Paint shops that coat large vehicle parts need the same film on every part, shift after shift, without a painter in the booth. They need a six-axis painting robot that travels along the booth on a floor rail. It carries a rotary bell atomizer, fed by seven lines (paint, dump, four of air, one cable), and changes between three water-based colours. Cleaning thinner can make the air in the booth explosive. The drive cabinet stands outside.

The maker builds industrial machines, 300 of these a year. Its mills don't take long workpieces, and it can't grind gear teeth. This is a middle-priced production machine: cost matters, but uptime matters more.

| Need | Target or limit |
|---|---|
| Load | 15 kg at the tool, 20 kg on the upper arm |
| Load moments, last three axes | 93.2, 58.8 and 19.6 N m |
| Work window of the wrist centre | 1.0 to 3.0 m above the floor, in a plane 1.7 m from the rail bed's edge |
| Swing about the vertical | ±135° |
| Last three axes | ±540° each, in any combination |
| Speed | main axes 100°/s, last three 300°/s, rail 0.8 m/s |
| Rail travel | 3.0 m |
| Floor strip, up to the carriage's deck | 1.2 m x 6 m |
| Robot as one crane lift | 550 kg |
| Whole installation | 2,700 kg |
| Taught path repeats at the bell | ±0.5 mm |
| Paint flow | 750 ml/min |
| Tool face | six M6 on an 86 mm circle |
| Supply | 200 V three-phase, 3 kW |
| Surroundings | zone 1, IIB T4 |

The designer's answer:

## Reaching the window from behind the rail

Two arms of 1,000 mm reach 2.0 m from the shoulder. The window's top corner decides where the shoulder stands.

| Choice | Worked at the brief's limits | Result |
|---|---|---|
| Robot straight on the carriage | shoulder 0.86 m high: √(1.96² + 2.14²) = 2.90 m | out of reach |
| Robot on a plain column | shoulder 1.97 m high: √(1.96² + 1.03²) = 2.21 m | out of reach |
| Column with a forward beam | axis 1 is 340 mm in front of the bed: √(1.36² + 1.03²) = 1.71 m | chosen |
| Hoses left to twist in the wrist | 3 x 540° over 0.46 m = 3,500° a metre; torsion cable bears 450° | loses |
| Hoses through the wrist, on a rotary union | the union's rotor turns with the tool | chosen |
| Flameproof motors throughout | 20 kg against 14 kg for the same 14.3 N m | only on the rail and the paint pump |
| Pressurized housings | one purge for six motors | chosen |

The beam has a price: axis 1 hangs 618 mm outside the nearer guide. With the arm stretched forward, (520 kg x 9.81 x 0.618 + 2,190 N m) / 0.3 m = 17.8 kN lifts the far guide, before the pedestal's own overhang. So the guides are size 45, with two long blocks each, and each bed module stands on eight anchors.

The column, 254 x 444.5 x 9.5 mm, is sized for stiffness. Under 5.2 kN m it leans by 5.2e6 x 859 / (210,000 x 1.47e8) = 0.00014 rad, or 0.4 mm at the wrist, 2.6 m away.

## Torque at each axis

The link masses are estimates, still to be weighed. Stretched level, the shoulder holds (80 x 0.5 + 55 x 1 + 25 x 1.5 + 15 x 1.95 + 15 x 2.4 + 20 x 1.29) x 9.81 = 2,190 N m.

| Axis | Needs | Drive gives, at 85 % yield |
|---|---|---|
| 2 | 2,190 N m | 14.3 x 200 = 2,430 N m; peak held to 6,250 |
| 3 | 525 N m | 4 x 190 = 646 N m |
| 4 to 6 | 93.2, 58.8, 19.6 N m | 1.91 x 70.3 = 114 N m |
| Rail | 1,200 kg x 2 m/s² = 2.4 kN | 14.3 x 10 / 0.036 m = 3.4 kN |

Axis 1 carries no weight in its direction of turning, and has the same kind of drive unit as axis 2. Hollow cycloidal reducers carry the three main joints on their own bearings and let the harness through the middle. Their motors sit off centre, on a spur stage.

## Three motions through one hollow wrist

The three wrist motors stand in the elbow. There they share the pressurized room, and 9.7 kg of motors and gearboxes stays off the arm's tip. Three shafts run along the upper arm to pinions of 23 teeth, which drive three ring gears of 101. Nested sleeves and bevel gears carry the motion on round a 70 mm bore.

The bore and the slim outline leave bevel teeth only 3.5 to 3.8 mm wide at their tips. Counting that width alone, the root stress on axis 5 at 58.8 N m is about 1,155 N / (3.5 x 2.9 x 0.44) = 260 MPa. At the driver's limit of 200 N m it is near 880 MPa, too much for such teeth at every start: a fatigue sum over the full root must show less, or the limit come down, before it is proved by test. Teeth are hardened but not ground, so each spur mesh keeps 0.10 mm of backlash and each bevel mesh 0.12 mm. Lapped shims set the bevels.

## Stops that fold

Each main axis ends on a urethane buffer in a steel tube, 2° beyond its range. The large tube yields at 143 mm² x 235 MPa = 33.6 kN. The drive's limit on axis 1 gives 6,250 / 0.203 = 30.8 kN, so there the tube stands a full push and folds only in a crash. It is then replaced. On axes 2 and 3 the arm's weight can add to the push: (6,250 + 1,765) / 0.224 = 35.8 kN, and (1,938 + 525) / 0.172 = 14.3 kN on a small tube that bears 14.0. The driver's limits near those stops must come down.

## A rail that no mill takes

The bed is two welded modules of 2,400 mm. They are straightened, then ground 0.5 mm deep at the seats. Six datum pins replace a milled shoulder for the master guide. Guides and rack are single pieces that bridge the joint. The rack, 3.58 m long, has to be toothed by a gear shop.

## Making 300 a year

Sand patterns pay at this volume; die-casting tools for pieces this large don't.

| Pieces | Material | Process and what it asks |
|---|---|---|
| Bed, carriage, pedestal | mild steel S235 | laser or flame cut, sawn, welded; seats machined afterwards |
| Base, turning head, lower arm | ductile iron | sand cast round one core, milled; draft and core windows |
| Elbow housing, upper arm, domed covers, wrist housings | aluminium A356 | sand cast, sent out for T6 heat treatment, milled, the wrist housings turned; keeps the arm light |
| Motor flanges | cast iron | sand cast, turned, milled |
| Ring and bevel gears | 42CrMo4 | turned; hobbed or milled teeth, induction-hardened |
| Pinions | 16MnCr5 | turned, toothed |
| Centre tubes, shafts, nuts | steel C45 | turned or sawn |
| Trays, process box, saddles | stainless 304 | laser, folded |
| Wrist liners | PA12 | printed, as no core draws from the bend |
| Lid gaskets | rubber FKM | water-jet cut, as a laser frees hydrogen fluoride |

Bought: motors, reducers, bearings, guides, energy chain, rotary union, atomizer, paint pump and valves.

## Cables, air and paint

Lines run through an energy chain in a raised tray, then up the column. Inside the robot the harness rises through the three hollow joints. At axis 1 it twists by 150° over 440 mm, which is 341° a metre. Purge air enters at the elbow and leaves at the base. A flow switch proves 60 l/min for 10 minutes: 600 litres, six times the estimated room. Colour valves for three paints, regulator and pump ride on the carriage, close to the arm. The atomizer's seven lines pass the rotary union, six by its passages and the cable by its slip ring.

## Building and servicing

The modules are levelled and spliced, then guides, carriage and pedestal go on. The robot is built and wired on a stand, from base to elbow. The wrist is assembled separately and pushed onto its pinions, whose teeth are chamfered to find mesh. The finished robot is craned onto two dowels. Grease plugs are outside. Replacing the harness means removing axis 2's motor, and its brake with it. So the controller's service mode, still to be written, first drives the arm slowly onto its forward end stop, 2° past its range, with the upper arm level, and releases the brake there. The arm's weight then lies on the stop tube, which yields at 33.6 kN x 0.224 m = 7,530 N m. It has to hold twice 2,190 N m, as the link masses are estimates. If the old harness can no longer drive the arm there, the arm is slung tight from a crane before the motor comes off, and stays slung until the motor and its brake are back. The new harness's clip in the lower arm is closed last, through the middle lid, once the arm is back in mid-range.

## Check against the brief

| Target | Verdict |
|---|---|
| 15 kg and 20 kg | not shown: axis 2 holds 2,190 of 2,430 N m on estimated link masses; if weighing finds more than 2,430, it needs a larger motor, and above 2,500 a larger reducer too |
| Wrist moments | met by the drives, 114 N m, also where axis 5's moment bears back on axis 4's motor: both come from one load, on axes 50° apart, so that motor then holds at most 2 sin 25° x 93.2 = 79 N m; the bevel teeth at peak are to be tested |
| Work window | met, 1.71 m needed of 2.0 m |
| Swing ±135° | met by the joint, ±150°; the controller keeps the arm off the pedestal, and the outside hoses' loop is to be tested |
| Wrist ±540°, combined | met, ±720° each |
| Main axes 100°/s | to be tested: geared for 120°/s, but stretched level at 100°/s axis 2's continuous torque drops to 1,460 N m, so it leans on its peak; the mean over a paint cycle must be worked out first, and may ask for a larger motor |
| Wrist 300°/s | met one axis at a time, 360°/s; missed when two or three turn the same way, as the last motor would need 7,000 or 10,500 rpm; the controller holds the sum of axes 4 and 5, and that of all three, to 360°/s, and the buyer is to be asked if 180 or 120°/s each will do |
| Rail 0.8 m/s, 3.0 m | met, 1.0 m/s and 3.45 m |
| Floor strip | met, 1.06 m x 5.2 m with the chain's loop |
| Crane lift 550 kg | met, about 491 kg with the atomizer |
| Installation 2,700 kg | met, 2,345 kg estimated |
| Repeat ±0.5 mm | to be tested; gear play alone is estimated at 0.4, 1.0 and 1.4 mm at the bell, and repeats only if the same flanks stay loaded; if they don't, a gear shop must grind the wrist's gears, at a price, to cut the play to about a third (1.0 of 2.8 mm); that alone fills the ±0.5 mm, so the test must then be run again |
| Paint 750 ml/min | met, 6 ml x 150 rpm = 900 |
| Tool face | met, six M6 on 86 mm |
| 200 V, 3 kW | missed at peaks: axis 1's or 2's motor alone is rated 3 kW, and lifting the stretched arm at 100°/s takes 2,190 x 1.75 / 0.85 = 4.5 kW; the buyer is to be asked for a larger supply |
| Zone 1, IIB T4 | to be tested and certified |
| 300 a year | suits the processes |
| Middle price | not costed; to be done before release |

Two more weak spots remain. The A356 castings depend on an outside heat-treater for their T6, as the shop has no such step for this alloy; one has to be engaged first. The rotary union's seals wear, and sit deep in the arm, so the wrist must come off to change them; their life is to be asked of the supplier.

The robot can't be released without the zone 1 certificate, nor before it is costed, a heat-treater is engaged, the links are weighed, the limits at the stops of axes 2 and 3 are lowered, the bevel teeth, the hose loop, axis 2's speed and the repeat at the bell have passed their tests, and the buyer has agreed to the wrist speeds and the larger supply.

design.py (build123d, millimetres) builds the pieces and their assembly, and ends with product, the parts list, where each made piece names the folder of its shop programs. Its other words: bodies: what moves as one, the first standing still; joins: how the copies of a body hold; joints: a tree, each at 0 in the pose drawn; stops: copies that meet at the end of a range; loops: pins that close a linkage; couples: gears, screws, belts and cables; order: each copy with the way it comes from, and how far; show: about six seconds of the product at work; stands: false if it is held, hung or bolted down; mounted: what a wall, door or bench holds; yearly: how many are made in a year; spec: the ratings, loads, sizes and flows of such a product; drives: what moves each axis; tools: tool points with their payload; harnesses: wires and cables with their ends, holds and runs, cut to length; tolerances: datums, sizes and fits that matter, by piece. Part 1 of 7:

FILE: design.py
"""Six-axis painting robot with a hollow offset wrist, on a cantilever pedestal that rides a floor rail."""
import functools
import math
from bisect import bisect
from itertools import accumulate
from types import SimpleNamespace as Sizes

from build123d import *


YEARLY = 300


def polar(r, angle):
    return r * math.cos(math.radians(angle)), r * math.sin(math.radians(angle))


def circle_of(d, count, first=0.0):
    return [polar(d / 2, first + 360 * k / count) for k in range(count)]


def grid(xs, ys):
    return [(x, y) for x in xs for y in ys]


def row(count, pitch, middle=0.0):
    return [middle + pitch * (k - (count - 1) / 2) for k in range(count)]


def shifted(points, x, y=0.0):
    return [(u + x, v + y) for u, v in points]


# ISO metric threads: coarse pitch, clearance hole, and the ISO 4762 head and key
PITCH = {3: 0.5, 4: 0.7, 5: 0.8, 6: 1, 8: 1.25, 10: 1.5, 12: 1.75, 16: 2}
CLEAR = {3: 3.4, 4: 4.5, 5: 5.5, 6: 6.6, 8: 9, 10: 11, 12: 13.5, 16: 17.5}
CAP_HEAD = {3: (5.5, 2.5), 4: (7, 3), 5: (8.5, 4), 6: (10, 5), 8: (13, 6), 10: (16, 8), 12: (18, 10), 16: (24, 14)}
SUNK_HEAD, SUNK_SCREW = 8.96, (4, 10)  # ISO 10642
END_WASHER = {5: (5.5, 18, 2), 6: (6.6, 22, 2), 12: (13.5, 44, 4)}  # ISO 7094
CENTRE = ((0, 0),)
SLIP, REDUCER_SLIP, PRESS = 0.04, 0.16, 0.03  # off a spigot's diameter, and on that of a press fit
DOWEL_FIT = 0.02  # a dowel's hole is reamed so much under where it is pressed in, and over where it slips in
GASKET, SQUEEZED, FITTING_PLAY = 1.5, 1.3, 0.4
LID_T = 4.76
PLUG, GREASE_WAY = Sizes(d=10, pitch=1, length=8, thread=10), 6  # DIN 906 M10 x 1; a grease nipple takes the plug's place for filling
GAUGE_HOLE = (4 + DOWEL_FIT, 6)  # diameter and depth

# Rail bed, in two modules
BED_L, BED_Y, BED_GAP = 2400, -425, 2  # a module's length, the first one's middle, and the gap to the next
MODULES = (0, -BED_L - BED_GAP)  # from the first
BED_FOOT_X, BED_FOOT_T = (-1115, -340), 12.7
BED_EARTH = (-1045, 200 - BED_L / 2)
SPLICE, SPLICE_X, SPLICE_SCREWS = (70, 100), (-1020, -390), grid((-18, 18), (-30, 30))  # two plates tie the modules' feet together
ANCHORS = grid((-1045, -385), row(4, 570))
DECK_X, DECK_T, DECK_SEAT, DECK_Z = (-985, -452), 19.05, 0.5, 209.5  # no mill takes the bed: it is straightened and ground, and datum pins stand for a shoulder
DECK_TOP = DECK_Z + DECK_SEAT
WEB_T, WEB_X, WEB_H = 9.53, -970, DECK_TOP - DECK_T - BED_FOOT_T
WALL_T, WALL_TOP, LEDGE = 6.35, 270, 48
BED_GUSSET, BED_GUSSET_Y = (95, 150), row(13, 190, BED_Y)
BULKHEAD_Y = row(3, 1160, BED_Y)
HOOP, HOOP_Y = Sizes(top=126, leg=70, angle=68, deep=90, t=6.35), row(3, 1400, -2210)
HOOP_PAD, HOOP_SCREWS = (184, 190, 12.7), grid((-50, 50), (-70, 70))
HOOP_TOP = DECK_TOP + HOOP_PAD[2] + polar(HOOP.leg, HOOP.angle)[1] + polar(HOOP.t, HOOP.angle)[0]
GUIDE_X, GUIDE_Y, GUIDE_L, GUIDE_H = (-918, -618), -1731, 4385, 60  # ISO 12090 profile rail, size 45
GUIDE_SCREWS, GUIDE_SEAT = row(42, 105), 21
BLOCK_Y, BLOCK_SCREWS = (-310, 310), grid((-50, 50), (-40, 40))
RACK = Sizes(module=3, teeth=380, bar=31.75, x=-520, screws=grid((17,), row(15, 240)), dowels=grid((17,), row(2, 2640)))  # from one 12 ft bar
RACK_PITCH = RACK.module * math.pi
RACK_L = RACK.teeth * RACK_PITCH
RAIL_PINION_TEETH = 24
RAIL_DRIVE = (RACK.x - RACK.module * RAIL_PINION_TEETH / 2, 520)
RACK_Y = RAIL_DRIVE[1] - 183 * RACK_PITCH
RAIL_GEARBOX = Sizes(frame=142, pilot=130, circle=165, screw=10, length=150, ratio=10)
MESH_TRAVEL, JACK_BLOCK, JACK_Z, JACK_GAP = 1, (40, 22, 12.7), 8, 5  # a jack screw slides the gearbox toward the rack, to set the backlash
STROKE = (-3460, 10)  # from buffer to buffer; the controller stops 10 short of each
RAIL_BUFFER, BUFFER_Z, BUFFER_STAND = (80, 80, 12, 35), 298, (110, 128, 38.1)  # diameter, height, stud and its length; a pair takes the 600 J of 1200 kg at 1 m/s

# Chain tray
POST, POST_WALL, POST_R, POST_X, POST_PITCH = 31.75, 3, 4, -1096, 720
POST_Y, TRAY_RAIL_Z, STRUT_Z, STRUT_ANGLE = row(4, POST_PITCH, BED_Y + 75), 190, 322, 4
TRAY_W, TRAY_H, TRAY_T, TRAY_Z, TRAY_X = 230, 155, 2.66, 420, -1195
TRAY_L = 2730  # on the first module; it reaches out under the chain's loop
CHAIN_W, CHAIN_H, CHAIN_PITCH, CHAIN_STEP, CHAIN_X = 170, 56, 134, 22.5, -1172
CHAIN_BEND, CHAIN_BAR = 35, 22  # the most that a link turns, and the width of its crossbars
CHAIN_LINKS, CHAIN_LYING, CHAIN_STILL = 24, 15, 2  # in all, in the tray as drawn, never lifted
CHAIN_TURNED = CHAIN_LYING + round(180 / CHAIN_STEP)  # the last link of the loop
CHAIN_Z = (TRAY_Z + TRAY_T + CHAIN_H / 2, TRAY_Z + TRAY_T + CHAIN_H / 2 + CHAIN_PITCH / math.tan(math.radians(CHAIN_STEP / 2)))
CHAIN_END_Y = 608
CHAIN_Y = (CHAIN_END_Y - (CHAIN_LYING - 1 - CHAIN_LINKS + CHAIN_TURNED) * CHAIN_PITCH, CHAIN_END_Y)  # fixed and moving pivot
CLEAT_HOLES = {"power": (28, 50, 0), "signal": (16, 26, 0), "purge": (10, 11, -8), "switch": (5, 11, 8), "flow": (5, 4, 11), "air": (12, -4, 0), "rail power": (12, -20, -8), "rail signal": (6, -20, 8),
               "pump": (11, -34, -8), "control": (8, -34, 8), "paint": (22, -53, 0)}  # diameter, place across and above the middle
CLEAT, CLEAT_SCREWS, CLEAT_PIVOT = (CHAIN_W, 30, CHAIN_H), grid((-70, 70), (0,)), 44
TONGUE, TONGUE_SCREWS = (110, 24, 6), grid((-40, 40), (-27,))  # the fixed end is screwed to the tray by this
BEND_RADIUS = {1.52: 2, 2.66: 3.5, 3.04: 4, 4.76: 6, 6.35: 8}  # inside, by thickness

# Carriage
CARRIAGE_X, CARRIAGE_Y, CARRIAGE_Z, CARRIAGE_T, RISER_SEAT = (-1030, -252), (-420, 620), 330, 25.4, 0.4
BLOCK_SEAT, RISER_DOWELS = ((-60, 80), (-75, 75), 2), grid((0,), (-200, 200))  # each block lies against a shoulder
RISER = (132, -2 * CARRIAGE_Y[0], CARRIAGE_Z - CARRIAGE_T + RISER_SEAT - DECK_Z - GUIDE_H + BLOCK_SEAT[2])
RISER_SCREWS = [p for y in BLOCK_Y for p in shifted(BLOCK_SCREWS, 0, y)]
SKIRT, APRON_T, BLOCK_COUNTERBORE = (88, 45, CARRIAGE_Y[1] - CARRIAGE_Y[0] - 12), 19.05, (20, 13)
RAIL_PINION = Sizes(module=RACK.module, teeth=RAIL_PINION_TEETH, shaft=32, key=10, zs=(50, 88, CARRIAGE_Z - DECK_Z - 5), floor=99, screw=12)

# Pedestal
FOOT_X, FOOT_W, FOOT_T = (-858, -420), 800, 25.4
FOOT_BOLTS = grid((-820, -745, -450), (-360, 360)) + grid((-820, -450), (-270, 270)) + grid((-820,), (-80, 80))
FOOT_EARTH = grid((-480, -455), (-312,))
COLUMN, COLUMN_WALL, COLUMN_R, COLUMN_X = (254, 444.5), 9.525, 14, -596
BEAM_X, BEAM_W, BEAM_Z, BEAM_TOP_T = (-746, 98), 520, (1240, 1440), 17.5
CAP_L, CAP_T = 300, 12.7
COLUMN_Z = (CARRIAGE_Z + FOOT_T, BEAM_Z[0] - 2 * CAP_T)
COLUMN_FACE = COLUMN_X + COLUMN[0] / 2
BEAM_CLIP = Plane((-60, BEAM_W / 2, BEAM_TOP_T / 2), (-1, 0, 0), (0, 1, 0))
BEAM_WEB_H = BEAM_Z[1] - BEAM_Z[0] - BEAM_TOP_T - WEB_T
GUSSET_H, GUSSET_T, GUSSET_X, GUSSET_Y = 215, 15.88, row(2, 154, COLUMN_X), (-190, 190)
RIB, RIB_Z = (216, 32), row(3, 72, 1098)
BRACE, BRACE_WALL, BRACE_L, BRACE_ANGLE, BRACE_MITRE, BRACE_Z, BRACE_Y = 101.6, 4, 482, 23.5, 60, 1062, (-152, 152)
CHAIN_ARM_X, CHAIN_ARM_KNEE, CHAIN_ARM_W, CHAIN_ARM_Z = (-1265, -705, -545), (-900, -780), 75, CHAIN_Z[1] - CHAIN_H / 2 - CAP_T  # tip and root
CLEATS = {"tray": Plane((CHAIN_X, CHAIN_Y[0] - CLEAT_PIVOT, TRAY_Z + TRAY_T)), "arm": Plane((CHAIN_X, CHAIN_Y[1] - CLEAT_PIVOT, CHAIN_ARM_Z + CAP_T)),
          "beam": Plane((-575, -150, BEAM_Z[1]), (0, -1, 0), (0, 0, 1)), "back": Plane((BEAM_X[0], -150, 1268), (0, -1, 0), (-1, 0, 0)),
          "column": Plane((COLUMN_FACE - COLUMN[0], 40, 900), (0, -1, 0), (-1, 0, 0))}

# Process equipment
PANEL_W, PANEL_Z, PANEL_T, PANEL_LIP = 476, (398, 984), 3.04, 18
PANEL_FACE = Plane.YZ.offset(COLUMN_FACE + PANEL_T)
PANEL_SCREWS = grid((-130, 190), (420,)) + grid((190,), (690, 960))
BOX, BOX_T, BOX_Y, BOX_Z = (290, 270, 192), 1.52, -85, 846  # along the rail, high, out
BOX_SCREWS = grid((-100, 100), (-95, 95))
BOX_PORTS = {"supply": (-60, 140), "turbine": (60, 140), "shaping": (60, 95), "bearing": (0, 140), "brake": (0, 95), "pilot": (-60, 50)}
BOX_SOCKETS, SOCKET_L = {"control": (0, 50), "atomizer": (60, 50), "valves": (-60, 95)}, 12  # M12 sockets
SEALING_RING = (12.2, 16, 1.5)  # DIN 7603, between each fitting and the face of its port
BOX_HOLES = [(27, BOX_PORTS.values()), (12 + FITTING_PLAY, BOX_SOCKETS.values())]
SHELF_DROP = (80, 26)
VALVE_AT, VALVE_SCREWS, VALVE_ROWS, VALVE_OUT = (-185, 504), grid((42,), (-40, 40)), row(4, 24), 21
REGULATOR_AT, REGULATOR_SCREWS, REGULATOR_OUT, COCK_OUT = (-175, 610), grid((-30, 30), (0,)), 96, 142
PUMP_AT, PUMP_SCREWS, FILTER_AT = (-335, 125), grid((-45, 45), (-80, 80)), (58, -125)
FLUSH_AT, FLUSH_SCREWS = (-362, -90), grid((-32, 32), (22,))

# Axes
BASE_Z, SHOULDER, LOWER_ARM, UPPER_ARM = BEAM_Z[1], 530, 1000, 1000
WRIST_ANGLE, WRIST_LINK, WRIST_RANGE = 50, 100, (-720, 720)
RANGES, OVERRUN = {"S": (-150, 150), "L": (-65, 130), "U": (-65, 150)}, 2  # the controller's, and how far beyond them the end stops stand
L_Z = BASE_Z + SHOULDER
U_Z = L_Z + LOWER_ARM
AT_BASE, AT_SHOULDER, AT_ELBOW, AT_WRIST = Pos(0, 0, BASE_Z), Pos(0, 0, L_Z), Pos(0, 0, U_Z), Pos(UPPER_ARM, 0, U_Z)

# Servomotors with brake and absolute encoder
BIG_MOTOR = Sizes(frame=110, corner=148, pilot=95, circle=130, screw=8, ear=14, shaft=19, out=32, key=6, end_screw=6, stator=150, brake=30, encoder=24, torque=(14.3, 43))
MID_MOTOR = Sizes(frame=86, corner=114, pilot=70, circle=100, screw=6, ear=10, shaft=14, out=32, key=5, end_screw=5, stator=112, brake=36, encoder=30, torque=(4, 12))
SMALL_MOTOR = Sizes(frame=60, corner=79, pilot=50, circle=70, screw=4, ear=7, shaft=14, out=28, key=5, end_screw=5, stator=88, brake=30, encoder=22, torque=(1.91, 6.7))
RAIL_MOTOR = Sizes(frame=120, corner=148, pilot=95, circle=130, screw=8, ear=14, shaft=19, out=38, key=6, end_screw=6, stator=170, brake=40, encoder=40, torque=(14.3, 43))
GEARING_YIELD = 0.85

# Hollow cycloidal reducers; z runs out of the casting that holds the case
LARGE = Sizes(motor=BIG_MOTOR, rating=2500, flange=368, flange_t=16, bolt=12, bolts=circle_of(342, 20), spigot=310, lip=300, carrier=270, height=56, out_bolt=12, out_bolts=circle_of(220, 12, 15),
              tube=60, seal=72, wheel=96, pinion=24, cup=264, lid_screws=circle_of(292, 10)[1:], posts=[(-50, 0)], saddle=202, grease_r=116)
SMALL = Sizes(motor=MID_MOTOR, rating=1000, flange=276, flange_t=14, bolt=8, bolts=circle_of(261, 16), spigot=246, lip=238, carrier=210, height=50, out_bolt=10, out_bolts=circle_of(160, 12, 15),
              tube=45, seal=55, wheel=76, pinion=20, cup=204, lid_screws=circle_of(229, 8)[1:], posts=[(-22, 40), (-62, 28)], saddle=141, grease_r=80)
SIZE = {"S": LARGE, "L": LARGE, "U": SMALL}
MAIN_MODULE, CYCLOID_RATIO = 1.5, 50
# Grease goes in under the lobed discs, and drives the air out at the top: on S by a pipe that ends under the motor flange's roof, on L and U by the outlet, with the lower arm laid level
GREASE_ANGLES = {"S": (240, 300), "L": (0, 180), "U": (0, 180)}  # of the outlet, which leads from the spur gears through the carrier, and of the inlet
CASE_BACK, LID_TOP, CUP_FLOOR, CUP_TOP, MOTOR_SEAT = -26, -38, -60, -68, -80
MOTOR_COLLAR = 5
SEAL_BACK, SEAL_SHOULDER = CUP_TOP - 4, 3  # the lip seal lies against a shoulder on the motor's side
OVERFLOW = Sizes(d=7.938, wall=0.9, zs=(CUP_FLOOR + 2.5, CASE_BACK + 17))
PINION_Z = (MOTOR_SEAT + MOTOR_COLLAR, -57, -41)
SADDLE = Sizes(foot=38, hole=25, wide=25, head=10)  # it stands on the motor flange's first post, and holds the harness's clip on the joint's axis
NOZZLE_L = 30  # the purge nozzle stands on the second
for drive in LARGE, SMALL:
    drive.centres = MAIN_MODULE * (drive.wheel + drive.pinion) / 2
    drive.motor_screws = shifted(circle_of(drive.motor.circle, 4, 45), drive.centres)
    drive.ratio = CYCLOID_RATIO * drive.wheel / drive.pinion
    drive.gear = Sizes(module=MAIN_MODULE, teeth=drive.pinion, shaft=drive.motor.shaft, key=drive.motor.key, zs=PINION_Z, floor=MOTOR_SEAT + drive.motor.out + 1, screw=drive.motor.end_screw)

# Castings. The aluminium ones are to be solution-treated and aged to T6 before they are machined; the shop has no such step for this alloy
STOCK, DRAFT = 3, 1.2

# Base, about axis 1 on its underside
BASE_X, BASE_H, BASE_R, BASE_HALF, BASE_RIB, BASE_WALL = (-333, 72), 303, 134, 170, 192, 13
BASE_FOOT, BASE_FOOT_T, BASE_WASHER = 236, 20, (17, 30, 3)
BASE_BOLTS, BASE_DOWEL, BASE_DOWELS = grid(row(4, 93, -129), (-212, 212)), 12, [(-240, -212), (-18, 212)]
NOSE_D, NOSE_Z = 292, (125, 192)
TUNNEL, TUNNEL_D = (-66, 86), 116
ENTRY, ENTRY_AT, ENTRY_Y, ENTRY_WINDOW = (172, 176, 22), (-201, 193), 184, (130, 134, 16)
ENTRY_SCREWS = grid((-76, 76), (-48, 48)) + grid((-40, 40), (-78, 78))
ENTRY_FACES = [Plane((ENTRY_AT[0], s * ENTRY_Y, ENTRY_AT[1]), (-s, 0, 0), (0, s, 0)) for s in (-1, 1)]
GLANDS, GLAND_HOLE, GLAND_L = {"power": (4, 12), "signal": (-42, 16)}, 32, 36
AIR_PORTS, AIR_HOLE, FITTING_L = grid(row(4, 28), (54,)) + [(50, 30)], 12, 16  # purge air comes in by the first; the others are spare
BASE_CLIP_FACE = Plane((-160, 14, 160), (0, 0, 1), (0, -1, 0))
BASE_EARTH = (-42, 0)  # beside the clip
BOARD, BOARD_T, BOARD_AT, BOARD_LIFT, BOARD_SCREWS = (110, 70), 1.6, (0, 25), 10, grid((-50, 50), (-30, 30))
CELL_AT = (23, -12)  # the AA holder on the board
PURGE_PORTS = {"switch": (-30, -42), "valve": (32, -42)}
PURGE_BORE, FLOW_SOCKET = 6, Plane((34, 0, 28), (0, 0, 1), (1, 0, 0))  # the socket is on the master valve
CABLE_WAY = 76

# Turning head, about the crossing of axes 1 and 2; rows run along y
S_FACE = Plane((0, 0, -182), (*polar(1, -63), 0), (0, 0, -1))
L_FACE = Plane((0, 200, 0), (-1, 0, 0), (0, 1, 0))
BASE_SEAT = Plane((0, 0, SHOULDER + S_FACE.origin.Z - LARGE.height), S_FACE.x_dir, (0, 0, 1))
HEAD_ROWS = [(-284, 124, -58, 60, (2.2, 3.2), -14), (-235, 162, -68, 104, (2.2, 3.6), -8), (-200, 184, -82, 138, (2.2, 4), -2), (-165, 194, -118, 161, (2.2, 4), 0),
             (-120, 200, -152, 180, (2.1, 4), 0), (-60, 204, -168, 196, (2.05, 4), 0), (0, 207, -174, 206, (2, 4), 0)]  # y, half width, bottom, top, fullness, widest line
HEAD_WALL, HEAD_RING_D, HEAD_BARREL_D, HEAD_SEAT = 11, 396, 400, 32
HEAD_LUG, HEAD_BLOCK = (176, -146, 66, 68, 112), (84, -134, 64, 34, 188)  # x, z, wide, high, long
SHOULDER_SEAM = Plane((0, -226, 0), (1, 0, 0), (0, -1, 1))
COVER_WALL, RIM, COVER_LIP = 6, 24, (5, 8)
# Both covers are smooth. Six grooved studs on the inside of each dip into the housing's rim, where cone-point set screws draw them home against a foam gasket
SEAM_GASKET, SEAM_GAP = 3, 2
STUD = Sizes(d=10, length=13, root=5, groove=7.6, m=5, thread=9, inset=15.5, hole=11, deep=12.5, tommy=(2, 2.3))
SET_SCREW = Sizes(m=6, length=10, tip=1.5, below=6, start=26)  # ISO 4027; its axis lies 0.4 deeper than the groove's middle, so that it pulls
STUD_PLACES = {"shoulder": (8, 15, 21, 26, 32, 39), "elbow": (4, 15, 22, 27, 41, 46)}  # in 48ths of the seam

# Lower arm, about axis 2
ARM_ROWS = [(140, 274, 213), (270, 234, 211), (400, 204, 209), (530, 196, 207), (660, 193, 205), (790, 191, 203), (920, 190, 201)]  # z, width, near face
ARM_PARTING, ARM_BACK, ARM_LID_Y, ARM_R, ARM_WALL, HUB_WALL = 280, 338, 345, 38, 8, 18  # depth
ARM_PAD_Z, ARM_STUDS_Z, ARM_BOSS_Z, ARM_BOSS_X = 565, (290, 811), (285, 777), 130
ARM_WINDOWS = {"shoulder": (0, 250, 10), "middle": (ARM_PAD_Z, 84, 4), "elbow": (LOWER_ARM, 200, 8)}  # z, bore, screws
CLIP_FACE, CLIP_D, HOSE_CLIP_D, BASE_CLIP_D, CLIP_TAB = Plane((-22, 290, ARM_PAD_Z), (1, 0, 0), (0, 1, 0)), 22, 25, 28, 25
ARM_EARTH = (46, -12)  # beside the clip

# Elbow housing and upper arm, about axis 3
U_FACE = Plane((0, 166, 0), (-1, 0, 0), (0, 1, 0))
ARM_HUBS = [(LARGE, L_FACE, 396), (SMALL, Plane(Pos(0, 0, LOWER_ARM) * U_FACE.location), 302)]
COLLAR_X, COLLAR, COLLAR_R = (147, 217), 222, 60
COLLAR_FACE = Plane.YZ.offset(COLLAR_X[0])
ELBOW_ROWS = [(-160, -124, 100, -128, 104, 3.6, 0), (-90, -132, 104, -138, 108, 3.6, 0), (0, -134, 106, -134, 109, 3.6, 0), (80, -128, 110, -122, 112, 3.9, 0), (COLLAR_X[0] + STOCK, -111, 114, -111, 111, 4.6, 0)]
ELBOW_WALL, ELBOW_BARREL_D, ELBOW_MOUTH = 7, 298, (198, 58)
ELBOW_FLANGE = 25  # behind the collar's face, for its blind threads
ELBOW_SEAM = Plane((0, -68, 0), (*polar(1, -24), 0), (*polar(1, -114), 0))
COLLAR_BOLTS, COLLAR_SEAT = circle_of(246, 4, 39) + circle_of(246, 4, 51), 207  # the seats lie 7 beyond the motor plate's pocket
COLLAR_NOTCHES = [Plane(Rot(45 + 90 * k, 0, 0) * Pos(COLLAR_SEAT, 0, 115)) for k in range(4)]
COLLAR_DOWELS, MOUNT_DOWELS = circle_of(246, 2, 45), circle_of(157, 2, 90)
ARM_ROOT, ARM_TIP, ARM_TIP_X, TUBE_R, TUBE_WALL, BULKHEAD_X = 190, 172, 852, 50, 6, 790
ARM_PADS = [(307, 74), (714, 64), (791, 70)]  # x, diameter
ARM_UNDER_BOSSES = (700, 834)  # x; the second has the grease plug of the ring gears
SIDE_FACE, SIDE_COVER, SIDE_WINDOW = Plane((470, 97, 0), (-1, 0, 0), (0, 1, 0)), (220, 96, 20), (180, 56, 12)
SIDE_SCREWS = grid((-85, 0, 85), (-38, 38))
GUIDE_HOLE = 40  # for the side cover's gland, which grips the hoses
LOAD_FACE, LOAD_PAD, LOAD_SCREWS = Plane((290, 0, 101)), (84, 80), grid((-30, 30), (-28, 28))  # on top, for the upper arm's 20 kg
HOSE_BOSS, HOSE_BOSS_D = Plane((260, 103, 28), (-1, 0, 0), (0, 1, 0)), 26

# End stops. On each main axis a dog meets one of two urethane buffers, each in the mouth of a steel tube. The dog then lands on the tube, which bears the drive's whole torque:
# the large one 33 kN (S gives 31, L 28), the small one 14 (U gives 11). In a crash the tube folds, and is replaced. At top speed and rated loads, arm and rotor bring 800 J to S or L,
# which fold the large tube by 18 at 45 kN (60 at most), and 150 J to U, which fold the small one by 11 at 14 kN (22 at most)
BUFFER = Sizes(d=20, tip=15, high=10, proud=2.5, tight=0.1)
STOP_TUBE = Sizes(bore=18, floor=4, rim=24.5, collar=9, stud=8, thread=10)
LARGE_STOP, SMALL_STOP = Sizes(wall=2.25, length=43), Sizes(wall=1, length=31)
# A dog's two faces are parallel and d apart, or radial and span degrees apart; level is that of the tubes over the reducer's seat
DOGS = {"S": Sizes(r=203, angle=-22, d=60, span=0, tube=LARGE_STOP), "L": Sizes(r=224, angle=57.5, d=0, span=23, level=-15, tube=LARGE_STOP), "U": Sizes(r=172, angle=36, d=0, span=10, level=-26, tube=SMALL_STOP)}
DOG_FACE, HEAD_RIB_CUT = 28, 15.875
S_DOG, S_DOG_SCREWS, S_DOG_SEAT = (30, DOGS["S"].d, 44), grid((0,), (-16, 16)), 29
DOG_TRACK, DOG_TRACK_FLOOR = row(2, 40, DOGS["S"].r), BASE_H - 2  # radii and level of a track milled in the base's roof, under the dog and the tubes of S
STOP_LUG_X, STOP_PLATE_Z, STOP_PLATE_T, STOP_PLATE_Y = (-316, -252), 316.5, 19.05, (14, 148)
STOP_PLATE_SCREWS, STOP_PLATE_DOWELS = (grid(row(count, pitch, 84), (0,)) for count, pitch in ((4, 34), (2, 68)))
STOP_BLOCK_HEEL, STOP_BLOCK_Z, STOP_BAR, STOP_SCREWS = -26, -107, 25.4, grid((-14, 14), (0,))
STOP_DOWEL, STOP_DOWEL_SEAT = 12, 16  # hardened dowels take the shear off the screws of dog, plate and block, 100 kN each

# Wrist drives
WRIST_MODULE, RING_TEETH, WRIST_PINION_TEETH, GEARHEAD_RATIO, GEARHEAD_L = 1.25, 101, 23, 16, 60
SHAFT_R = WRIST_MODULE * (RING_TEETH + WRIST_PINION_TEETH) / 2
SHAFT_ANGLES = {"R": 225, "B": 135, "T": 315}
SHAFTS = [polar(SHAFT_R, a) for a in SHAFT_ANGLES.values()]
KEEPERS = [polar(62, a + 13) for a in SHAFT_ANGLES.values()]
PLATE_X, PLATE, PLATE_SCREWS = (187.3, 200), (206, 206, 79), circle_of(193, 4)  # the motor plate shuts the pressurized room off from the hoses
GEARHEAD_PILOT, GEARHEAD_SCREWS = 40, circle_of(52, 4, 45)
RECESS_X, RECESS_D, PINION_ROOM, BEARING_WAY, ARM_SEAL = 827, 142, 33.5, 32.5, (95, 110, 10)
# Each pinion's teeth lie between a ball bearing in the arm (6002, C0 2.85 kN) and a needle bearing in the mount (HK 1015, C 6.8 kN, C0 8.8 kN).
# At the drives' limits these bear 1.8 and 2.6 kN at most, and at the rated wrist moments 0.4 and 1.3 kN.
PINION_BEARING, NOSE_BEARING, NOSE_BEARING_X = (15, 32, 9), (10, 14, 15), 881.5
PINION_BEARING_X = RECESS_X - PINION_BEARING[2]
SHAFT_X, SHAFT_D, SHAFT_WALL, STUB_D, STUB_SEAT, CROSS_PIN, CROSS_PIN_X = (226, 794), 19.05, 2.8, 14, 32, 5, (237, 778)

# Wrist, about the crossing of axes 4 and 5; each z runs away from the cone apex of its bevel gears
A4 = Plane((0, 0, 0), (0, 0, -1), (-1, 0, 0))
A5 = Plane(Rot(0, 90 + WRIST_ANGLE, 0))
A6 = Plane(A5.z_dir * WRIST_LINK, (0, 0, 1), (1, 0, 0))
BEVEL_MODULE, BEVEL_CONE, B_TEETH, T_TEETH = 3, 90 - WRIST_ANGLE / 2, 35, 29
BORE, SLEEVE_BORE, B_TOE = 70, 95, 0.94
# Off the thickness of each tooth: a spur mesh of the wrist has 0.1 of backlash and a bevel mesh 0.12, which covers what hardening leaves out of round. The wrist's play is then 5, 13 and 24 minutes
# of arc on R, B and T, or 0.4, 1 and 1.4 at the bell. A taught path meets the same flanks at every run.
BACKLASH, WRIST_BACKLASH, BEVEL_BACKLASH = 0.06, 0.05, 0.06
TOOTH_LEAD = 1.5  # the chamfer on the ends of the ring gears and their pinions that slide into mesh
SHIM = 0.46  # behind each bevel gear; it is lapped to the thickness that gives the mesh its backlash
NIP = 0.2  # stays open under each cap, ring or gear that clamps a bearing's ring
# X-rings seal the wrist. Each lies in a groove of the piece that stands still, and its two lips, with grease between them, run on a ground track
X_CORD, X_GROOVE, X_GLAND, LINER_GLAND, SEAL_PLAY = 2.62, 2.9, 2.3, 2.2, 0.4  # 12 % of squeeze, and 16 % on the liners, which is twice what they can float
X_RINGS = {"Roll": Sizes(track=134, z=83.5, inner=133.02), "Bend": Sizes(track=114, z=64, inner=113.97), "Twist": Sizes(track=94, z=42.8, inner=94.92)}
LINER_D, LINER_BEND, LINER_END, LINER_SEAL_Z = 77, (40, 50), 33, 29  # it bends round these radii outside and inside
LINER_LEAD = (0.8, 2.4)  # the mouth of each seat is 0.8 wider a side over 2.4, which is 18 degrees, and leads the X-ring in (ISO 3601-2)
CAGE, CAGE_Z = (90, 97, 20), 34  # K 90 x 97 x 20, between the two sleeves behind their teeth
R_BEARING, B_BEARING, T_BEARING, IDLER_BEARING = (130, 146, 8), (110, 126, 8), (90, 101, 5), (90, 106, 8)
MOUNT_Z, CAP_Z, HUB_Z, HUB_D = (88, UPPER_ARM - ARM_TIP_X), 80, 57, 152
CAP_SPIGOT, CAP_SLIP = 2, 0.08  # centres the cap in the seat of the roll bearing
MOUNT_BOLTS, MOUNT_FLANGE, MOUNT_SLOT = grid((-77, 77), (-44, 44)) + grid((-44, 44), (-77, 77)), 10, 9.525
CAP_SCREWS, R_HUB_SCREWS, R_HUB_COUNTERBORE = circle_of(184, 4, 45), circle_of(142, 12, 15), 7.5
RING_Z, RING_W = {"R": 120, "B": 134, "T": 151}, 12
B_BEARING_Z, IDLER_BEARING_Z, T_BEARING_Z = 47, 57, 33
B_RING_SCREWS, T_SCREWS = circle_of(107.5, 8, 22.5), circle_of(80, 6, 30)
B_RING_PIN, T_PIN = [(53.75, 0)], [(40, 0)]
SEAM_D, SEAM_Z, BEND_R = 142, (68, 81), 110
B_HUB_SCREWS, B_HUB_PINS = [polar(61, a) for a in (-125, -88, -46, 0, 46, 88, 125)], [polar(61, a) for a in (-67, 67)]
NOSE_END, NOSE_END_D, NOSE_RING_END = 46, 112, 50
FLANGE_D, FLANGE_Z, TOOL_CIRCLE, TOOL_THREAD = 100, 68, 86, 10  # the screws' circle
TOOL_SCREWS, TOOL_PINS = circle_of(TOOL_CIRCLE, 6), circle_of(TOOL_CIRCLE, 2, 75)

# Rotary union, on axis 4 inside the upper arm. Its rotor turns with the twist ring gear, by R + B + T, just as the atomizer does: the wrist's hoses run along like a flexible shaft and are never twisted
UNION = Sizes(d=84, zs=(223, 370), shaft=45, spigot=64, face=201)
CARRIER_D, CARRIER_END, CARRIER_FLANGE, ARM_WAY = 72, 215, (87.8, 4), 92
CARRIER_SCREWS, CARRIER_SCREW_Z = (0, 120, 240), 208
TORQUE_BOSS, TORQUE_SCREW, TORQUE_SLOT = Plane((680, 96, 0), (-1, 0, 0), (0, 1, 0)), (10, 60), (10.2, 11, 34)  # the screw's tip stands in a slot of the union's housing: wide, long, from the axis

# Atomizer, along axis 6 and along the bell's axis
NECK_D, NUT_Z, BELL_ANGLE = 84, (159, 191), 58
NECK_Z, NECK_BORE, NUT_THREAD, MANIFOLD_Z, MANIFOLD_D = (86, 171), 64, (92, 2), (163, 179), 89
ADAPTER_SEAT, NECK_SPIGOT, NECK_SCREW_Z = 76, (74, 102), 94  # the sleeve slides over the adapter's spigot
NECK_SCREWS, NECK_DOWEL, NECK_PIN = range(0, 360, 60), 210, [(38.5, 0)]  # the dowels
MANIFOLD_SCREWS, MANIFOLD_SEAT = circle_of(77, 3, 30), NECK_Z[1] + 3.5
STAYS, STAY_L = circle_of(54, 3, 30), 70  # behind the manifold they carry a gland, which takes the hoses' pull off the fittings
GLAND_NOTCH, GLAND_NOTCHES = 8, [polar(NECK_BORE / 2 + 2.5, angle) for angle in (*NECK_SCREWS, NECK_DOWEL)]  # the gland's plate slides in past the tips of the sleeve's screws and dowel
BELL_AXIS = Plane(A6.location * Pos(0, 0, 362) * Rot(0, -BELL_ANGLE, 0))
FINGERS, FINGER_CIRCLE, FINGER_Z, FINGER_SPLAY = 8, 152, 96, 8


# Features. Each adds to the part that is being built, or cuts it.
ON_BASE = (Align.CENTER, Align.CENTER, Align.MIN)


def rods(d, z0, z1, at=CENTRE, on=Plane.XY, mode=Mode.ADD):
    with Locations(on.offset(z0)), Locations(*at):
        Cylinder(d / 2, z1 - z0, align=ON_BASE, mode=mode)


def bores(d, z0, z1, at=CENTRE, on=Plane.XY):
    rods(d, z0, z1, at, on, Mode.SUBTRACT)


def block(xs, ys, zs, on=Plane.XY, mode=Mode.ADD):
    with Locations(on), Locations((min(xs), min(ys), min(zs))):
        Box(*(abs(b - a) for a, b in (xs, ys, zs)), align=Align.MIN, mode=mode)


def face_off(on, size=700, depth=400):
    block((-size, size), (-size, size), (0, depth), on, Mode.SUBTRACT)


def prism(sketch, z0, z1, on=Plane.XY, taper=0, mode=Mode.ADD):
    extrude(on.offset(z0) * sketch, abs(z1 - z0), on.z_dir * math.copysign(1, z1 - z0), taper=taper, mode=mode)


def chamfered(profile):
    """A turned section, (diameter, z) or (diameter, z, chamfer) at each corner, as (radius, z) points."""
    corners, points = [Vector(p[0] / 2, p[1]) for p in profile], []
    for k, (p, here) in enumerate(zip(profile, corners)):
        points += [here + (corners[n % len(corners)] - here).normalized() * p[2] for n in (k - 1, k + 1)] if len(p) > 2 else [here]
    return [(p.X, p.Y) for p in points]


def turned(profile, on=Plane.XY, mode=Mode.ADD):
    section = Face(Wire.make_polygon([on.from_local_coords((r, 0, z)) for r, z in chamfered(profile)]))
    revolve(section, Axis(on.origin, on.z_dir), mode=mode)


def boss(d, z0, z1, at=CENTRE, on=Plane.XY, slope=0.1):
    """A drafted boss, d across at z1."""
    for place in at:
        turned([(0, z0), (d + 2 * slope * abs(z1 - z0), z0), (d, z1), (0, z1)], frame(on, *place))


def seat(d, z0, z1, at=CENTRE, on=Plane.XY, lead=0.5):
    """A bore from its floor z0 to its mouth z1, with a lead-in."""
    way = math.copysign(lead, z1 - z0)
    for place in at:
        turned([(0, z0), (d, z0), (d, z1 - way), (d + 2 * lead, z1), (0, z1)], frame(on, *place), Mode.SUBTRACT)


def frame(on, x=0.0, y=0.0, z=0.0, turn=0.0, flip=False):
    place = on.location if isinstance(on, Plane) else on
    return Plane(place * Pos(x, y, z) * Rot(0, 0, turn) * Rot(180 * flip, 0, 0))


def placed(at, on):
    return Plane(at * on.location)


def radial(on, angle, r, z, turn=0.0):
    """Looks outward from a cylinder about the plane's z."""
    return frame(frame(on, turn=angle).location * Plane.YZ.location, 0, z, r, turn)


def domed_boss(d, depth, on):
    """A boss whose axis lies in the parting, so that its end needs draft."""
    turned([(0, -depth), (d + 0.3 * depth, -depth), (d, 0), (0, 0.02 * d)], on)


def gauge_holes(piece):
    for on in GAUGE_HOLES[piece]:
        bores(GAUGE_HOLE[0], -GAUGE_HOLE[1], 2, on=on)


def grease_ports(piece):
    for on, depth in GREASE_PORTS[piece]:
        bores(PLUG.d - PLUG.pitch, -depth, 0, on=on)
        bores(PLUG.d, -PLUG.thread, 2, on=on)


# Sketches
def shape(points, radii=()):
    """A polygon with a radius at each corner that has one."""
    with BuildSketch() as sketch:
        area = sum(a[0] * b[1] - b[0] * a[1] for a, b in zip(points, [*points[1:], points[0]]))
        Polygon(*(points if area > 0 else points[::-1]), align=None)
        for point, r in zip(points, radii):
            if r:
                fillet(sketch.vertices().sort_by_distance((*point, 0))[0], r)
    return sketch.sketch


def oblong(xs, ys, r=0):
    return shape([(xs[0], ys[0]), (xs[1], ys[0]), (xs[1], ys[1]), (xs[0], ys[1])], r if isinstance(r, tuple) else [r] * 4)


def pad(w, h, r=0):
    return oblong((-w / 2, w / 2), (-h / 2, h / 2), r)


def slots(ends, width):
    with BuildSketch() as sketch:
        for a, b in ends:
            SlotCenterPoint((Vector(a) + Vector(b)) / 2, b, width)
    return sketch.sketch


def crowned(w, y0, y1, r, parting=0):
    """A rounded rectangle, w wide at the parting, whose sides have draft from there."""
    a, b = (w / 2 - abs(y - parting) * math.tan(math.radians(DRAFT)) for y in (y0, y1))
    return shape([(-a, y0), (a, y0), (w / 2, parting), (b, y1), (-b, y1), (-w / 2, parting)], (r, r, 0, r, r, 0))


def angle_section(a, b, t):
    r = BEND_RADIUS[t]
    return shape([(0, 0), (a, 0), (a, t), (t, t), (t, b), (0, b)], (r + t, 0, 0, r))


def channel_section(w, h, t):
    x, r = w / 2, BEND_RADIUS[t]
    return shape([(-x, 0), (x, 0), (x, h), (x - t, h), (x - t, t), (t - x, t), (t - x, h), (-x, h)], (r + t, r + t, 0, 0, r, r))


def half_tooth(module, count, radius, backlash):
    """Half the angle that a 20 degree involute tooth takes at that radius."""
    pitch, pressure = module * count / 2, math.radians(20)
    here = math.acos(min(pitch * math.cos(pressure) / radius, 1))
    return math.degrees((math.pi * module / 2 - backlash) / 2 / pitch + math.tan(pressure) - pressure - math.tan(here) + here)


@functools.cache
def spur(module, count):
    """A spur gear's outline, with a tooth on +X."""
    pitch = module * count / 2
    root, tip = pitch - 1.25 * module, pitch + module
    foot = max(root, pitch * math.cos(math.radians(20)))
    backlash, edges = WRIST_BACKLASH if module == WRIST_MODULE else BACKLASH, []
    for k in range(count):
        def at(r, side, k=k):
            return Vector(*polar(r, 360 * k / count + side * half_tooth(module, count, r, backlash)))
        for side in (-1, 1):
            edges.append(Edge.make_three_point_arc(at(foot, side), at((foot + tip) / 2, side), at(tip, side)))
            edges += [Edge.make_line(at(root, side), at(foot, side))] if foot > root else []
        edges += [Edge.make_line(at(tip, -1), at(tip, 1)), Edge.make_line(at(root, 1), at(root, -1, k + 1))]
    face = Face(Wire(edges))
    return face if face.normal_at().Z > 0 else -face


def bevel_point(count, height):
    """Radius and z at the heel of a bevel tooth, that far above its pitch cone."""
    r, (c, s) = BEVEL_MODULE * count / 2, polar(1, BEVEL_CONE)
    return r + height * c, r * c / s - height * s


def bevel_blank(count, bore, toe=0.88):
    """The toothed end of a turned section, from the bore to the tip circle."""
    r, z = bevel_point(count, BEVEL_MODULE)
    return [(bore, toe * z), (2 * toe * r, toe * z), (2 * r, z)]


def bevel_gap(count, steps=5):
    """Points on one flank of the gap on +X at the heel, from the root up. All its lines meet in the apex."""
    virtual = count / math.cos(math.radians(BEVEL_CONE))
    points = []
    for height in (BEVEL_MODULE * (2.5 * k / steps - 1.2) for k in range(steps + 1)):
        back = BEVEL_MODULE * virtual / 2 + height
        r, z = bevel_point(count, height)
        points.append((r, back * math.radians(180 / virtual - half_tooth(BEVEL_MODULE, virtual, back, BEVEL_BACKLASH)), z))
    return points


def bevel_teeth(count, on=Plane.XY, tooth_on_x=False):
    def outline(size):
        flanks = [[size * Vector(x, side * y, z) for x, y, z in bevel_gap(count)] for side in (1, -1)]
        return Wire([*map(Edge.make_spline, flanks), *(Edge.make_line(flanks[0][k], flanks[1][k]) for k in (0, -1))])
    gap = Solid.make_loft([outline(0.72), outline(1.1)], ruled=True)
    add([frame(on, turn=360 * (k + tooth_on_x / 2) / count) * gap for k in range(count)], mode=Mode.SUBTRACT)


def keyway_top(shaft, key):
    """DIN 6885: from the axis to the floor of the hub's keyway."""
    return shaft / 2 + {5: 2.3, 6: 2.8, 10: 3.3}[key]


def keyed_shaft(d, key, z0, z1, key_length):
    turned([(0, z0), (d, z0), (d, z1, 0.5), (0, z1)])
    block((0, keyway_top(d, key) - 0.3), (-key / 2, key / 2), (z1 - 2 - key_length, z1 - 2))


def plate(sketch, t, *holes):
    """A flat piece with its holes, each (diameter, places)."""
    with BuildPart() as part:
        prism(sketch, 0, t)
        for d, at in holes:
            bores(d, 0, t, at)
    return part.part


def lathe_part(profile, *holes):
    """A turned piece with its holes, each (diameter, from, to, places)."""
    with BuildPart() as part:
        turned(profile)
        for hole in holes:
            bores(*hole)
    return part.part


# Sculpted bodies
def section(x, y0, y1, z0, z1, n, mid, slope):
    """The outline across X at x: y0 to y1 wide at the height mid, z0 to z1 high, n (above, below) full."""
    y, half, edges = (y0 + y1) / 2, (y1 - y0) / 2, []
    for high, power in zip((z1 - mid, z0 - mid), n):
        lean = min(slope * abs(high), 0.6 * half)
        turns = [k * math.pi / 400 for k in range(401)]
        rise = [abs(math.sin(t)) ** (2 / power) if 0 < k < 400 else 0 for k, t in enumerate(turns)]
        fine = [Vector(x, y + (half - lean * r) * math.copysign(abs(math.cos(t)) ** (2 / power), math.cos(t)), mid + high * r) for t, r in zip(turns, rise)]
        run = [0, *accumulate((b - a).length for a, b in zip(fine, fine[1:]))]
        spots = [(bisect(run, s := run[-1] * k / 12) - 1, s) for k in range(1, 12)]
        points = [fine[0], *(fine[i] + (fine[i + 1] - fine[i]) * ((s - run[i]) / (run[i + 1] - run[i])) for i, s in spots), fine[-1]]
        ways = [Vector(0, -lean, way * high).normalized() * (run[-1] / 12) for way in (1, -1)]
        edges.append(Edge.make_spline(points, ways, parameters=list(range(13)), scale=False))
    return Wire(edges)


def rounded_end(first, depth, dome):
    """Rows that close a body over depth: a dome, or a flat end with that edge radius."""
    x, y0, y1, z0, z1, n, mid = first
    y, out = (y0 + y1) / 2, []
    for f in (0.12, 0.2, 0.3, 0.4, 0.5, 0.6, 0.7, 0.8, 0.87, 0.93, 0.97, 0.99, 1):
        size, edge, along = (f, 0, f ** 2.4) if dome else (1, depth * (1 - f), 1 - math.sqrt(1 - f * f))
        out.append((x + depth * along, y + (y0 - y) * size + edge, y + (y1 - y) * size - edge, mid + (z0 - mid) * size + edge, mid + (z1 - mid) * size - edge, n, mid))
    return out

def even(rows, count=26):
    """Rows at even steps, on curves that pass through the given ones without overshoot."""
    flat = [(*r[:5], *(r[5] if isinstance(r[5], tuple) else (r[5], r[5])), r[6]) for r in rows]
    steps = [math.hypot(b[0] - a[0], max(abs(v - u) for u, v in zip(a[1:5], b[1:5]))) for a, b in zip(flat, flat[1:])]
    rates = [[(v - u) / h for u, v in zip(a, b)] for a, b, h in zip(flat, flat[1:], steps)]
    slopes = [rates[0], *([2 * p * q / (p + q) if p * q > 0 else 0 for p, q in zip(a, b)] for a, b in zip(rates, rates[1:])), rates[-1]]
    out = []
    for i in range(count):
        s, k = i * sum(steps) / (count - 1), 0
        while k < len(steps) - 1 and s > steps[k]:
            s, k = s - steps[k], k + 1
        t, h = s / steps[k], steps[k]
        r = [(1 + 2 * t) * (1 - t) ** 2 * a + t * (1 - t) ** 2 * h * p + t * t * (3 - 2 * t) * b + t * t * (t - 1) * h * q for a, b, p, q in zip(flat[k], flat[k + 1], slopes[k], slopes[k + 1])]
        out.append((*r[:5], (r[5], r[6]), r[7]))
    return out


def sculpted(rows, depth, dome, wall=0, draft=0, at=Plane.XY):
    """A smooth solid along X through rows (x, y0, y1, z0, z1, n, mid), closed at its start. With wall: the room inside it."""
    def slope(k, i):
        a, b = rows[max(k - 1, 0)], rows[min(k + 1, len(rows) - 1)]
        return (b[i] - a[i]) / (b[0] - a[0])
    inner = [(r[0] + wall * (k == 0), *(r[i] + wall * math.hypot(1, slope(k, i)) * (1 if i % 2 else -1) for i in range(1, 5)), *r[5:]) for k, r in enumerate(rows)]
    laid = even(rounded_end(inner[0], depth - wall, dome) + inner[1:])
    return Solid.make_loft([at * section(*r, math.tan(math.radians(draft))) for r in laid])


@functools.cache
def seam_points(skin, seam, inset, count=48):
    """Points at even steps round a cover's seam, that far inside the skin, in the seam's plane."""
    plane = SEAMS[seam]
    rim = plane.to_local_coords(skin().intersect(Face.make_rect(2000, 2000, plane)).faces()[0]).outer_wire()
    start = max(range(720), key=lambda k: (rim @ (k / 720)).Y) / 720
    points = []
    for k in range(count):
        u = (start + (k + 0.5) / count) % 1
        here, way = rim @ u, (rim @ ((u + 0.02) % 1) - rim @ ((u - 0.02) % 1)).normalized()
        across = Vector(-way.Y, way.X)
        p = here + across * inset * math.copysign(1, across.dot(rim.center(CenterOf.MASS) - here))
        points.append((round(p.X, 2), round(p.Y, 2)))
    return points


def seam_outline(skin, seam, inset):
    face = Face(Wire([Edge.make_spline([Vector(p) for p in seam_points(skin, seam, inset, 24 if inset > 5 else 48)], periodic=True)]))
    return face if face.normal_at().Z > 0 else -face


def cover_studs(skin, seam, inset=STUD.inset):
    return [seam_points(skin, seam, inset)[k] for k in STUD_PLACES[seam]]


def set_screw_ways(skin, seam):
    """From the axis of each stud outward through the housing's rim."""
    return [placed(SEAMS[seam].location, Plane((*a, -SET_SCREW.below), (0, 0, 1), Vector(b) - Vector(a))) for a, b in zip(cover_studs(skin, seam), cover_studs(skin, seam, 0))]


def stud_sockets(skin, seam):
    bores(STUD.hole, -STUD.deep, 0, cover_studs(skin, seam), SEAMS[seam])
    for on in set_screw_ways(skin, seam):
        bores(SET_SCREW.m, 0, SET_SCREW.start, on=on)


SEAMS = {"shoulder": SHOULDER_SEAM, "elbow": ELBOW_SEAM}


def seam_rim(skin, seam):
    """Leaves a rim round the opening of the room that is being built, and opens the room through it."""
    face_off(SEAMS[seam].offset(-18))
    prism(seam_outline(skin, seam, RIM), -19, STOCK + 1, SEAMS[seam])


def cover_outside(skin, seam, stock=0):
    with BuildPart() as outside:
        add(SEAMS[seam].offset(SEAM_GAP).to_local_coords(skin()))
        face_off(frame(Plane.XY, z=1, flip=True), depth=700)
        add(Solid.make_loft([Pos(0, 0, z) * seam_outline(skin, seam, z / 8 - COVER_LIP[0]).outer_wire() for z in (-STOCK, COVER_LIP[1])], ruled=True))
        face_off(frame(Plane.XY, z=-stock, flip=True))
    return outside.part


def cover_room(skin, seam):
    with BuildPart() as room:
        add(SEAMS[seam].offset(SEAM_GAP).to_local_coords(skin(COVER_WALL)))
        prism(seam_outline(skin, seam, RIM), -5, 200, mode=Mode.INTERSECT)
    return room.part


def domed_cover(skin, seam):
    with BuildPart() as cover:
        add(cover_outside(skin, seam))
        add(cover_room(skin, seam), mode=Mode.SUBTRACT)
        bores(STUD.m, 0, STUD.thread + 1.2, cover_studs(skin, seam))
    return cover.part


def seam_gasket(skin, seam):
    with BuildPart() as gasket:
        prism(seam_outline(skin, seam, 1.5), 0, SEAM_GASKET)
        prism(seam_outline(skin, seam, RIM), 0, SEAM_GASKET, mode=Mode.SUBTRACT)
        bores(STUD.hole, 0, SEAM_GASKET, cover_studs(skin, seam))
    return gasket.part


def stud_section():
    flank, relief = (STUD.d - STUD.root) / 2, 2 * PITCH[STUD.m]
    groove = [(STUD.d, -0.5 - flank), (STUD.root, -0.5), (STUD.root, 0.5), (STUD.d, 0.5 + flank)]
    return [(0, -STUD.length), (STUD.d, -STUD.length, 0.8), *shifted(groove, 0, -STUD.groove), (STUD.d, 0), (STUD.m - 1.2, 0), (STUD.m - 1.2, relief), (STUD.m, relief), (STUD.m, STUD.thread, 0.5), (0, STUD.thread)]


def make_cover_stud():
    """It is tightened with a tommy bar."""
    with BuildPart() as stud:
        turned(stud_section())
        bores(STUD.tommy[0], -STUD.d, STUD.d, [(0, -STUD.tommy[1])], Plane.XZ)
    return stud.part


# Zero of each axis: the two reamed holes beside its seam then stand parallel, and take the two pins of the maker's gauge. The rail finds its motor's turn against the far buffers
GAUGE_HOLES = {
    "base": [radial(Plane.XY, 25, NOSE_D / 2, 282)],
    "head": [radial(Plane.XY, 25, HEAD_RING_D / 2, S_FACE.origin.Z + 14), radial(L_FACE, 153, HEAD_BARREL_D / 2 + 1, -12)],
    "lower arm": [radial(on, angle, d / 2 - 1, 50) for (_, on, d), angle in zip(ARM_HUBS, (153, 79))],
    "elbow": [radial(U_FACE, 79, ELBOW_BARREL_D / 2, -12)],
    "mount": [radial(Plane.XY, 0, ARM_TIP / 2, 37)], "roll hub": [radial(Plane.XY, 270, HUB_D / 2, 68)],
    "roll housing": [radial(A5, 90, 71.5, 42)], "bend housing": [radial(A5, 90, 66, 96), radial(A6, 195, 55.5, 20)], "tool flange": [radial(Plane.XY, 195, FLANGE_D / 2, 63)],
}
# Grease ports, all on the outside: the mouth of each, and the depth of its drilling
GREASE_PORTS = {
    "base": [(radial(BASE_SEAT, -angle, NOSE_D / 2, -15), NOSE_D / 2 - LARGE.grease_r + 4) for angle in GREASE_ANGLES["S"]],
    "lower arm": [(radial(on, angle, d / 2 - 1, drive.height + 10), d / 2 - drive.grease_r + 3) for axis, (drive, on, d) in zip("LU", ARM_HUBS) for angle in GREASE_ANGLES[axis]],
    "upper arm": [(radial(Plane.YZ, 270, 91, ARM_UNDER_BOSSES[1]), 21)],
    "roll housing": [(Plane((-5, 76, -10), (1, 0, 0), (0, 1, 0)), 12)],
    "bend housing": [(radial(A6, 180, 54, 7), 15)],
}


def grease_ways(axis):
    return [polar(SIZE[axis].grease_r, angle) for angle in GREASE_ANGLES[axis]]


# End stops
def buffer_reach(tube):
    return tube.length + BUFFER.proud


def stop_seat(axis, side, on, z):
    """Of the stop tube at the low (-1) or the high end of the range. It faces the dog squarely."""
    dog = DOGS[axis]
    angle = dog.angle + RANGES[axis][side > 0] + side * (OVERRUN + dog.span / 2)
    return Plane(frame(on, turn=angle).location * Plane((dog.r, side * (dog.d / 2 + buffer_reach(dog.tube)), z), (1, 0, 0), (0, -side, 0)).location)


S_DOG_FACE = frame(Rot(0, 0, DOGS["S"].angle), DOGS["S"].r, 0, S_FACE.origin.Z, flip=True)
STOP_LUG_FACE = frame(Plane.YZ, 0, STOP_PLATE_Z, STOP_LUG_X[1])
STOP_LUG_T, STOP_LUG_FLOOR = STOP_LUG_X[1] - STOP_LUG_X[0], BASE_H + 1.5
STOP_PLATE_BACK = frame(Plane.YZ, 0, STOP_PLATE_T / 2, STOP_LUG_X[1], flip=True)
STOP_SEATS = {axis: [stop_seat(axis, side, on, z) for side in (-1, 1)] for axis, on, z in (("S", Plane.XY, STOP_PLATE_T / 2), ("L", L_FACE, DOGS["L"].level), ("U", U_FACE, DOGS["U"].level))}
ELBOW_FLAT = frame(COLLAR_FACE, STOP_SEATS["U"][1].origin.Y, STOP_BLOCK_Z, turn=90)
STOP_BLOCK_END = Plane(ELBOW_FLAT.location.inverse() * STOP_SEATS["U"][1].location)
STUD_HOLE = (STOP_TUBE.stud, STOP_TUBE.thread + 1)
# The head's two ribs are milled along these lines, as seen on the seat of axis 2
HEAD_RIB_CUTS = [[tuple(L_FACE.to_local_coords(on.from_local_coords((x, 0, HEAD_RIB_CUT / 2))))[:2] for x in (DOG_FACE, -DOG_FACE / 2)] for on in STOP_SEATS["L"]]


def stud_holes(*seats):
    for on in seats:
        bores(STUD_HOLE[0], -STUD_HOLE[1], 0, on=on)


def dog_outline(dog, inward=0, grown=0):
    """A cast dog's sector; as its ear it is grown all round, and reaches inward to the hub."""
    half, (r0, r1) = dog.span / 2 + math.degrees(grown / dog.r), row(2, DOG_FACE + 2 * grown, dog.r)
    angles = row(3, half, dog.angle)
    return shape([*(polar(r1, a) for a in angles), *(polar(r0 - inward, a) for a in angles[::-1])], [1.5 + grown, 0, 1.5 + grown] * 2)


def stop_tube_section(tube):
    s, outer, seat_z = STOP_TUBE, STOP_TUBE.bore + 2 * tube.wall, buffer_reach(tube) - BUFFER.high
    return [(0, -s.thread), (s.stud, -s.thread, 0.8), (s.stud, -2), (s.stud - 2, -2), (s.stud - 2, 0), (outer, 0, 0.3), (outer, tube.length - s.collar - 2), (s.rim, tube.length - s.collar),
            (s.rim, tube.length), (BUFFER.d, tube.length, 0.2), (BUFFER.d, seat_z), (s.bore, seat_z), (s.bore, s.floor), (0, s.floor)]


def make_large_stop_tube():
    return lathe_part(stop_tube_section(LARGE_STOP))


def make_small_stop_tube():
    return lathe_part(stop_tube_section(SMALL_STOP))


def make_stop_dog():
    with BuildPart() as dog:
        prism(pad(*S_DOG[:2], 2), 0, S_DOG[2])
        bores(CLEAR[12], 0, S_DOG_SEAT, S_DOG_SCREWS)
        bores(20, S_DOG_SEAT, S_DOG[2], S_DOG_SCREWS)
        bores(STOP_DOWEL - DOWEL_FIT, 0, STOP_DOWEL_SEAT)
    return dog.part


def make_stop_plate():
    low, high = ([tuple(on.from_local_coords((x, 0)))[:2] for x in row(2, S_DOG[0])] for on in STOP_SEATS["S"])
    x, (y0, y1) = STOP_LUG_X[1], STOP_PLATE_Y
    with BuildPart() as stop:
        prism(shape([*low[::-1], *high, (x + 26, y1), (x, y1), (x, y0), (x + 26, y0)], (0, 2, 2, 0, 3, 0, 0, 3)), 0, STOP_PLATE_T)
        bores(10, -18, 0, STOP_PLATE_SCREWS, STOP_PLATE_BACK)
        bores(STOP_DOWEL - DOWEL_FIT, -STOP_DOWEL_SEAT, 0, STOP_PLATE_DOWELS, STOP_PLATE_BACK)
        stud_holes(*STOP_SEATS["S"])
    return stop.part
